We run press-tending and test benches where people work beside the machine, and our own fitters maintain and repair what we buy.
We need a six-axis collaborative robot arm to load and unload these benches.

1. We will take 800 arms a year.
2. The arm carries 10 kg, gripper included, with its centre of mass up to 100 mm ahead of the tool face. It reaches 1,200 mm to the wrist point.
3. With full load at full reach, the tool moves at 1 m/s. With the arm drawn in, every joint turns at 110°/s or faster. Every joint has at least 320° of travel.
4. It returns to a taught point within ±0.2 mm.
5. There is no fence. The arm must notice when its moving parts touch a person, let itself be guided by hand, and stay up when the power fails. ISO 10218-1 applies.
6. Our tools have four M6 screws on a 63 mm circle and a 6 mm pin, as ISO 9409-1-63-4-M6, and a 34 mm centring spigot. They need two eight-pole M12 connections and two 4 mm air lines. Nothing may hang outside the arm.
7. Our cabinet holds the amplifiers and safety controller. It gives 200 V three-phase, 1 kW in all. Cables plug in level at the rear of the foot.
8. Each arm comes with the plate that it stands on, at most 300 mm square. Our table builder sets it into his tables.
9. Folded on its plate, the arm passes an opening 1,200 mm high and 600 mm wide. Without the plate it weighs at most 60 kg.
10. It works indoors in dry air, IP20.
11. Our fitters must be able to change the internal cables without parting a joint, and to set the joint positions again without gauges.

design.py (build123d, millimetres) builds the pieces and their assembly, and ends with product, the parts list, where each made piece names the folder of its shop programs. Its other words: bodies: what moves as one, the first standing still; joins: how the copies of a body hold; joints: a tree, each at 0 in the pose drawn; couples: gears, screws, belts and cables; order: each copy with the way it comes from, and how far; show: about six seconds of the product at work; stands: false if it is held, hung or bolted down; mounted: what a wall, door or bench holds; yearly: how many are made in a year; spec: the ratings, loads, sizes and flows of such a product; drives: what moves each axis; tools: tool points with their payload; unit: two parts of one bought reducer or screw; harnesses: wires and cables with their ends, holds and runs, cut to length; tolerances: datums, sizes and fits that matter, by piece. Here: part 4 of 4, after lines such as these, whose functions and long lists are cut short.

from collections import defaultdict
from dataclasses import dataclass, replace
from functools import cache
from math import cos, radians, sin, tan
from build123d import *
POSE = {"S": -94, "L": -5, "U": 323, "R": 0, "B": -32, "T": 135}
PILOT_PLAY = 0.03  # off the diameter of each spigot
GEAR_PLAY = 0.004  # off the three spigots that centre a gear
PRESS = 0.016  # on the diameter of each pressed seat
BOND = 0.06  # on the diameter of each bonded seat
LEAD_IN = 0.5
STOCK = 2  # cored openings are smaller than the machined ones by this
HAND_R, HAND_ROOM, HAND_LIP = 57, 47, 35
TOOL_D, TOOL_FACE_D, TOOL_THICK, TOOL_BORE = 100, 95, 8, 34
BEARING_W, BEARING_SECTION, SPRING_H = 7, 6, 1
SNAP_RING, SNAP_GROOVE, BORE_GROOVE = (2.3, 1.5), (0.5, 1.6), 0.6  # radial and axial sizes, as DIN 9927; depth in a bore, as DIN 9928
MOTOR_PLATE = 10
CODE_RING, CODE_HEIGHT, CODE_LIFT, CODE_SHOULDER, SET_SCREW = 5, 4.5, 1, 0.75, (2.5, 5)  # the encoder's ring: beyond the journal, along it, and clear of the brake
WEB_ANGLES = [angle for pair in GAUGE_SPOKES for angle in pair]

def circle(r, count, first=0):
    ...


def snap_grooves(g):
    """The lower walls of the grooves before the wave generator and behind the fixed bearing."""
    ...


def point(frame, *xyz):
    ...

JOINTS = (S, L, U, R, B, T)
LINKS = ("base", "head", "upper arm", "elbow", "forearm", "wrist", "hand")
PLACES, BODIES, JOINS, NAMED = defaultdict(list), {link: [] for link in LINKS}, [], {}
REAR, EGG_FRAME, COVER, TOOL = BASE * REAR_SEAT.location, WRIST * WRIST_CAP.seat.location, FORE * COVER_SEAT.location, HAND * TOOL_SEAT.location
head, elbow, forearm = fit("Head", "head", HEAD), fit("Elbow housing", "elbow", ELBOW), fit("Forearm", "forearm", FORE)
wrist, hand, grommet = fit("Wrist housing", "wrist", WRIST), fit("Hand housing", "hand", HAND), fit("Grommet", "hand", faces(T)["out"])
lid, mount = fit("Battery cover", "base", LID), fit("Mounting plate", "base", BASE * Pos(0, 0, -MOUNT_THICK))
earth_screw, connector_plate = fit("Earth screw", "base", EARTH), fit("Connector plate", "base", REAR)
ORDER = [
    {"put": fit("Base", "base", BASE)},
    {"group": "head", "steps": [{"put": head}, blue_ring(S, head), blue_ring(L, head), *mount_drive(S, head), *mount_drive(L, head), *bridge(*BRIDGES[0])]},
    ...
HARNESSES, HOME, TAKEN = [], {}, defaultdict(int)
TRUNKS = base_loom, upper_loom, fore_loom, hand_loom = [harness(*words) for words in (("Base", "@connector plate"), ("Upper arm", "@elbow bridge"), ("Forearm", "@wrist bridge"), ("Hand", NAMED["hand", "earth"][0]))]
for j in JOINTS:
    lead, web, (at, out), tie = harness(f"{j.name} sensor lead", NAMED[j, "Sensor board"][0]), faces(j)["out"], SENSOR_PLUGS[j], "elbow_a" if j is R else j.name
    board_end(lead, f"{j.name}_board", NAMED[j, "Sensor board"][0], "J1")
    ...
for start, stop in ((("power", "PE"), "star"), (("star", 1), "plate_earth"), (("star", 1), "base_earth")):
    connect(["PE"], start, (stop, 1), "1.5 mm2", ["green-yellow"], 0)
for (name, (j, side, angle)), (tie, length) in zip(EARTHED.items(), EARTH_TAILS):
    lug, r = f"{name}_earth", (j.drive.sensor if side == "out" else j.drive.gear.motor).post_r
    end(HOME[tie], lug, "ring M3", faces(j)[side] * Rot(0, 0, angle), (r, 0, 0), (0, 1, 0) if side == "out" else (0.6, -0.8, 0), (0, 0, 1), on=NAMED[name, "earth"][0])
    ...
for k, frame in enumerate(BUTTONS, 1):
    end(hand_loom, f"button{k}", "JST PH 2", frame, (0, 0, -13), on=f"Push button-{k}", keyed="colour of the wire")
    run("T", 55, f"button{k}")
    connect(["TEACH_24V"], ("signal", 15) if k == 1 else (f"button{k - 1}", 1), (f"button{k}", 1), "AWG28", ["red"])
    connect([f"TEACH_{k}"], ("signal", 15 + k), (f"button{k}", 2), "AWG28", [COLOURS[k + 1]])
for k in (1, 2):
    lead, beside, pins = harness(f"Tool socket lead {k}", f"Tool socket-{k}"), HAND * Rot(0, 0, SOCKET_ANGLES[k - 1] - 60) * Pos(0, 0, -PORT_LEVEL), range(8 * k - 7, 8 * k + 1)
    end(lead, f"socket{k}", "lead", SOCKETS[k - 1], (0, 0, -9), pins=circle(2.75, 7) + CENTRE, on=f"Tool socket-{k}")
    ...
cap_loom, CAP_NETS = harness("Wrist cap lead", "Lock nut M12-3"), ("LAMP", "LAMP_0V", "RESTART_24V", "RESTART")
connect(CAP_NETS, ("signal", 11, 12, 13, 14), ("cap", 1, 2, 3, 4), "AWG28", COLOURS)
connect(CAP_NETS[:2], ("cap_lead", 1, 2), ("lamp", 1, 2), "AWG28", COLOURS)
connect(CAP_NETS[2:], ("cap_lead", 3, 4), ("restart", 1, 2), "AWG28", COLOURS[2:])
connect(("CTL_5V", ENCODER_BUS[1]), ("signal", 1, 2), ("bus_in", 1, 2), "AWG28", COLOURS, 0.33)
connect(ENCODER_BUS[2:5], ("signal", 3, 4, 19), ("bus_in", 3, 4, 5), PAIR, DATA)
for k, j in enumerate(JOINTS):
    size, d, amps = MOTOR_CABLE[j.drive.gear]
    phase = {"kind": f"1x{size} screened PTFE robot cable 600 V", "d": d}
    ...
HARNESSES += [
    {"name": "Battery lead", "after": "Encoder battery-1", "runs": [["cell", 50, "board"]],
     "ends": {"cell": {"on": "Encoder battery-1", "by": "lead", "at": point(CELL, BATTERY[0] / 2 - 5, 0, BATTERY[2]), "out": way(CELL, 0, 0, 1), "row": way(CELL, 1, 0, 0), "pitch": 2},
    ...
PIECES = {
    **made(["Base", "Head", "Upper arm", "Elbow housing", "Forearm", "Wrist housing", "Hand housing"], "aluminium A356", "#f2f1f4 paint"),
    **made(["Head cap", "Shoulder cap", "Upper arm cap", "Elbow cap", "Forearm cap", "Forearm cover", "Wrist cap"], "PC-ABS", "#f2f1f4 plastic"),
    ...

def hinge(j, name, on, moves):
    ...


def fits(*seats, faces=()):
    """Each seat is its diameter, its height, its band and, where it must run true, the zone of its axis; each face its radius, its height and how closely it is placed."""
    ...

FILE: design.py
def drive_fits(d):
    g, m, (front, rear) = d.gear, d.gear.motor, snap_grooves(d.gear)
    shoulder, groove, fixed = m.journal / 2 + 0.6, (m.journal - SNAP_GROOVE[0]) / 2, m.z_bearing + BEARING_W
    return {f"Motor housing {d.name}": fits((m.d + BOND, g.z_back + 2, "H7", 0.03), (2 * m.seat_r, g.z_bearing + BEARING_W / 2, "H6"), (2 * g.brim_r - GEAR_PLAY, LEAD_IN, "js6", 0.025))
            | {"datums": [[0, -g.brim_r - 0.6, 0], [0, -m.seat_r, g.z_bearing + BEARING_W / 2]]},
            f"Motor plate {m.size}": fits((m.d + BOND - PILOT_PLAY, 1, "h7"), (2 * m.seat_r, m.z_bearing + BEARING_W / 2, "H7"), faces=[(m.seat_r - 1, fixed, 0.05), (m.seat_r + 2, -MOTOR_PLATE, 0.05)]),
            f"Output cover {d.name}": fits((g.spline_d, g.z_cover - 1, "H7"), (2 * d.sensor.rim_r - PILOT_PLAY, g.z_sensor + LEAD_IN, "h7")),
            f"Rotor shaft {g.size}": fits(*((m.journal + PRESS, z + BEARING_W / 2, "js5", 0.01) for z in (g.z_bearing, g.z_back + m.z_bearing)),
                                          faces=[(shoulder, g.z_bearing, 0.03), (groove, front + SNAP_GROOVE[1], 0.05), (shoulder, g.z_back + fixed, 0.03), (groove, rear, 0.05),
                                                 (groove, g.z_back + m.z_end + CODE_HEIGHT, 0.05)]),
            f"Torque sensor {d.sensor.size}": {"general": "ISO 2768-fK", "features": [{"at": [*circle(d.sensor.window_r, 1, WEB_ANGLES[0])[0], z], "place": 0.03} for z in d.sensor.web_faces]}}


def reach(s, l, u, t=0, r=0, b=None, seconds=1.0):
    return {"move": {"S": s, "L": l, "U": u, "R": r, "B": u - l if b is None else b, "T": t}, "seconds": seconds}


product = {
    "name": "Six-axis collaborative robot arm, 10 kg payload",
    "yearly": 800,
    "pieces": PIECES,
    "bodies": BODIES,
    "joins": JOINS,
    # The ranges are the controller's, which also keeps the links off each other, the plugs and the table.
    "joints": [{**hinge(j, j.name, LINKS[k], LINKS[k + 1]), "range": [limit - POSE[j.name] for limit in j.limits]} for k, j in enumerate(JOINTS)]
              + [hinge(j, f"{j.name} rotor", j.carrier, f"{j.name} rotor") for j in JOINTS],
    "couples": [{"follows": f"{j.name} rotor", "drive": j.name, "ratio": (j.drive.gear.ratio + 1) * (1 if j.carrier == LINKS[k] else -1),
                 "between": NAMED[j, "Wave generator"] + NAMED[j, "Circular spline" if j.carrier == LINKS[k] else "Flexspline"], "unit": True} for k, j in enumerate(JOINTS)],
    "drives": [{"joint": j.name, "by": NAMED[j, "Motor stator"] + NAMED[j, "Motor rotor"], "rated": j.rated, "peak": j.peak, "speed": j.speed, "brake": True} for j in JOINTS],
    "tools": [{"on": "Tool flange-1", "at": point(TOOL, 0, 0, TOOL_THICK), "payload_kg": 10}],
    "order": ORDER,
    "harnesses": HARNESSES,
    "tolerances": {piece: bands for j in JOINTS for piece, bands in drive_fits(j.drive).items()}
                  | {"Tool flange": fits((TOOL_BORE, TOOL_THICK / 2, "H7", 0.03), (TOOL_FACE_D, TOOL_THICK - 2, "h8"), (2 * (HAND_LIP + STOCK) - PILOT_PLAY, -1, "h7"))},
    "show": [reach(0, -22, -30, seconds=1.1), reach(0, -4, -22, seconds=0.8), reach(75, -8, -60, -190, 70, 20, 1.6),
             reach(38, -28, -56, -60), reach(38, -36, -54, -60, seconds=0.6), reach(0, 0, 0, seconds=1.4)],
    "stands": False,
    "mounted": ["Mounting plate-1"],
    "spec": {"grams": 52500, "volts": 200, "watts": 1000, "ip": 20, "mates": [["Tool flange-1", "PCD 63"]]},
}
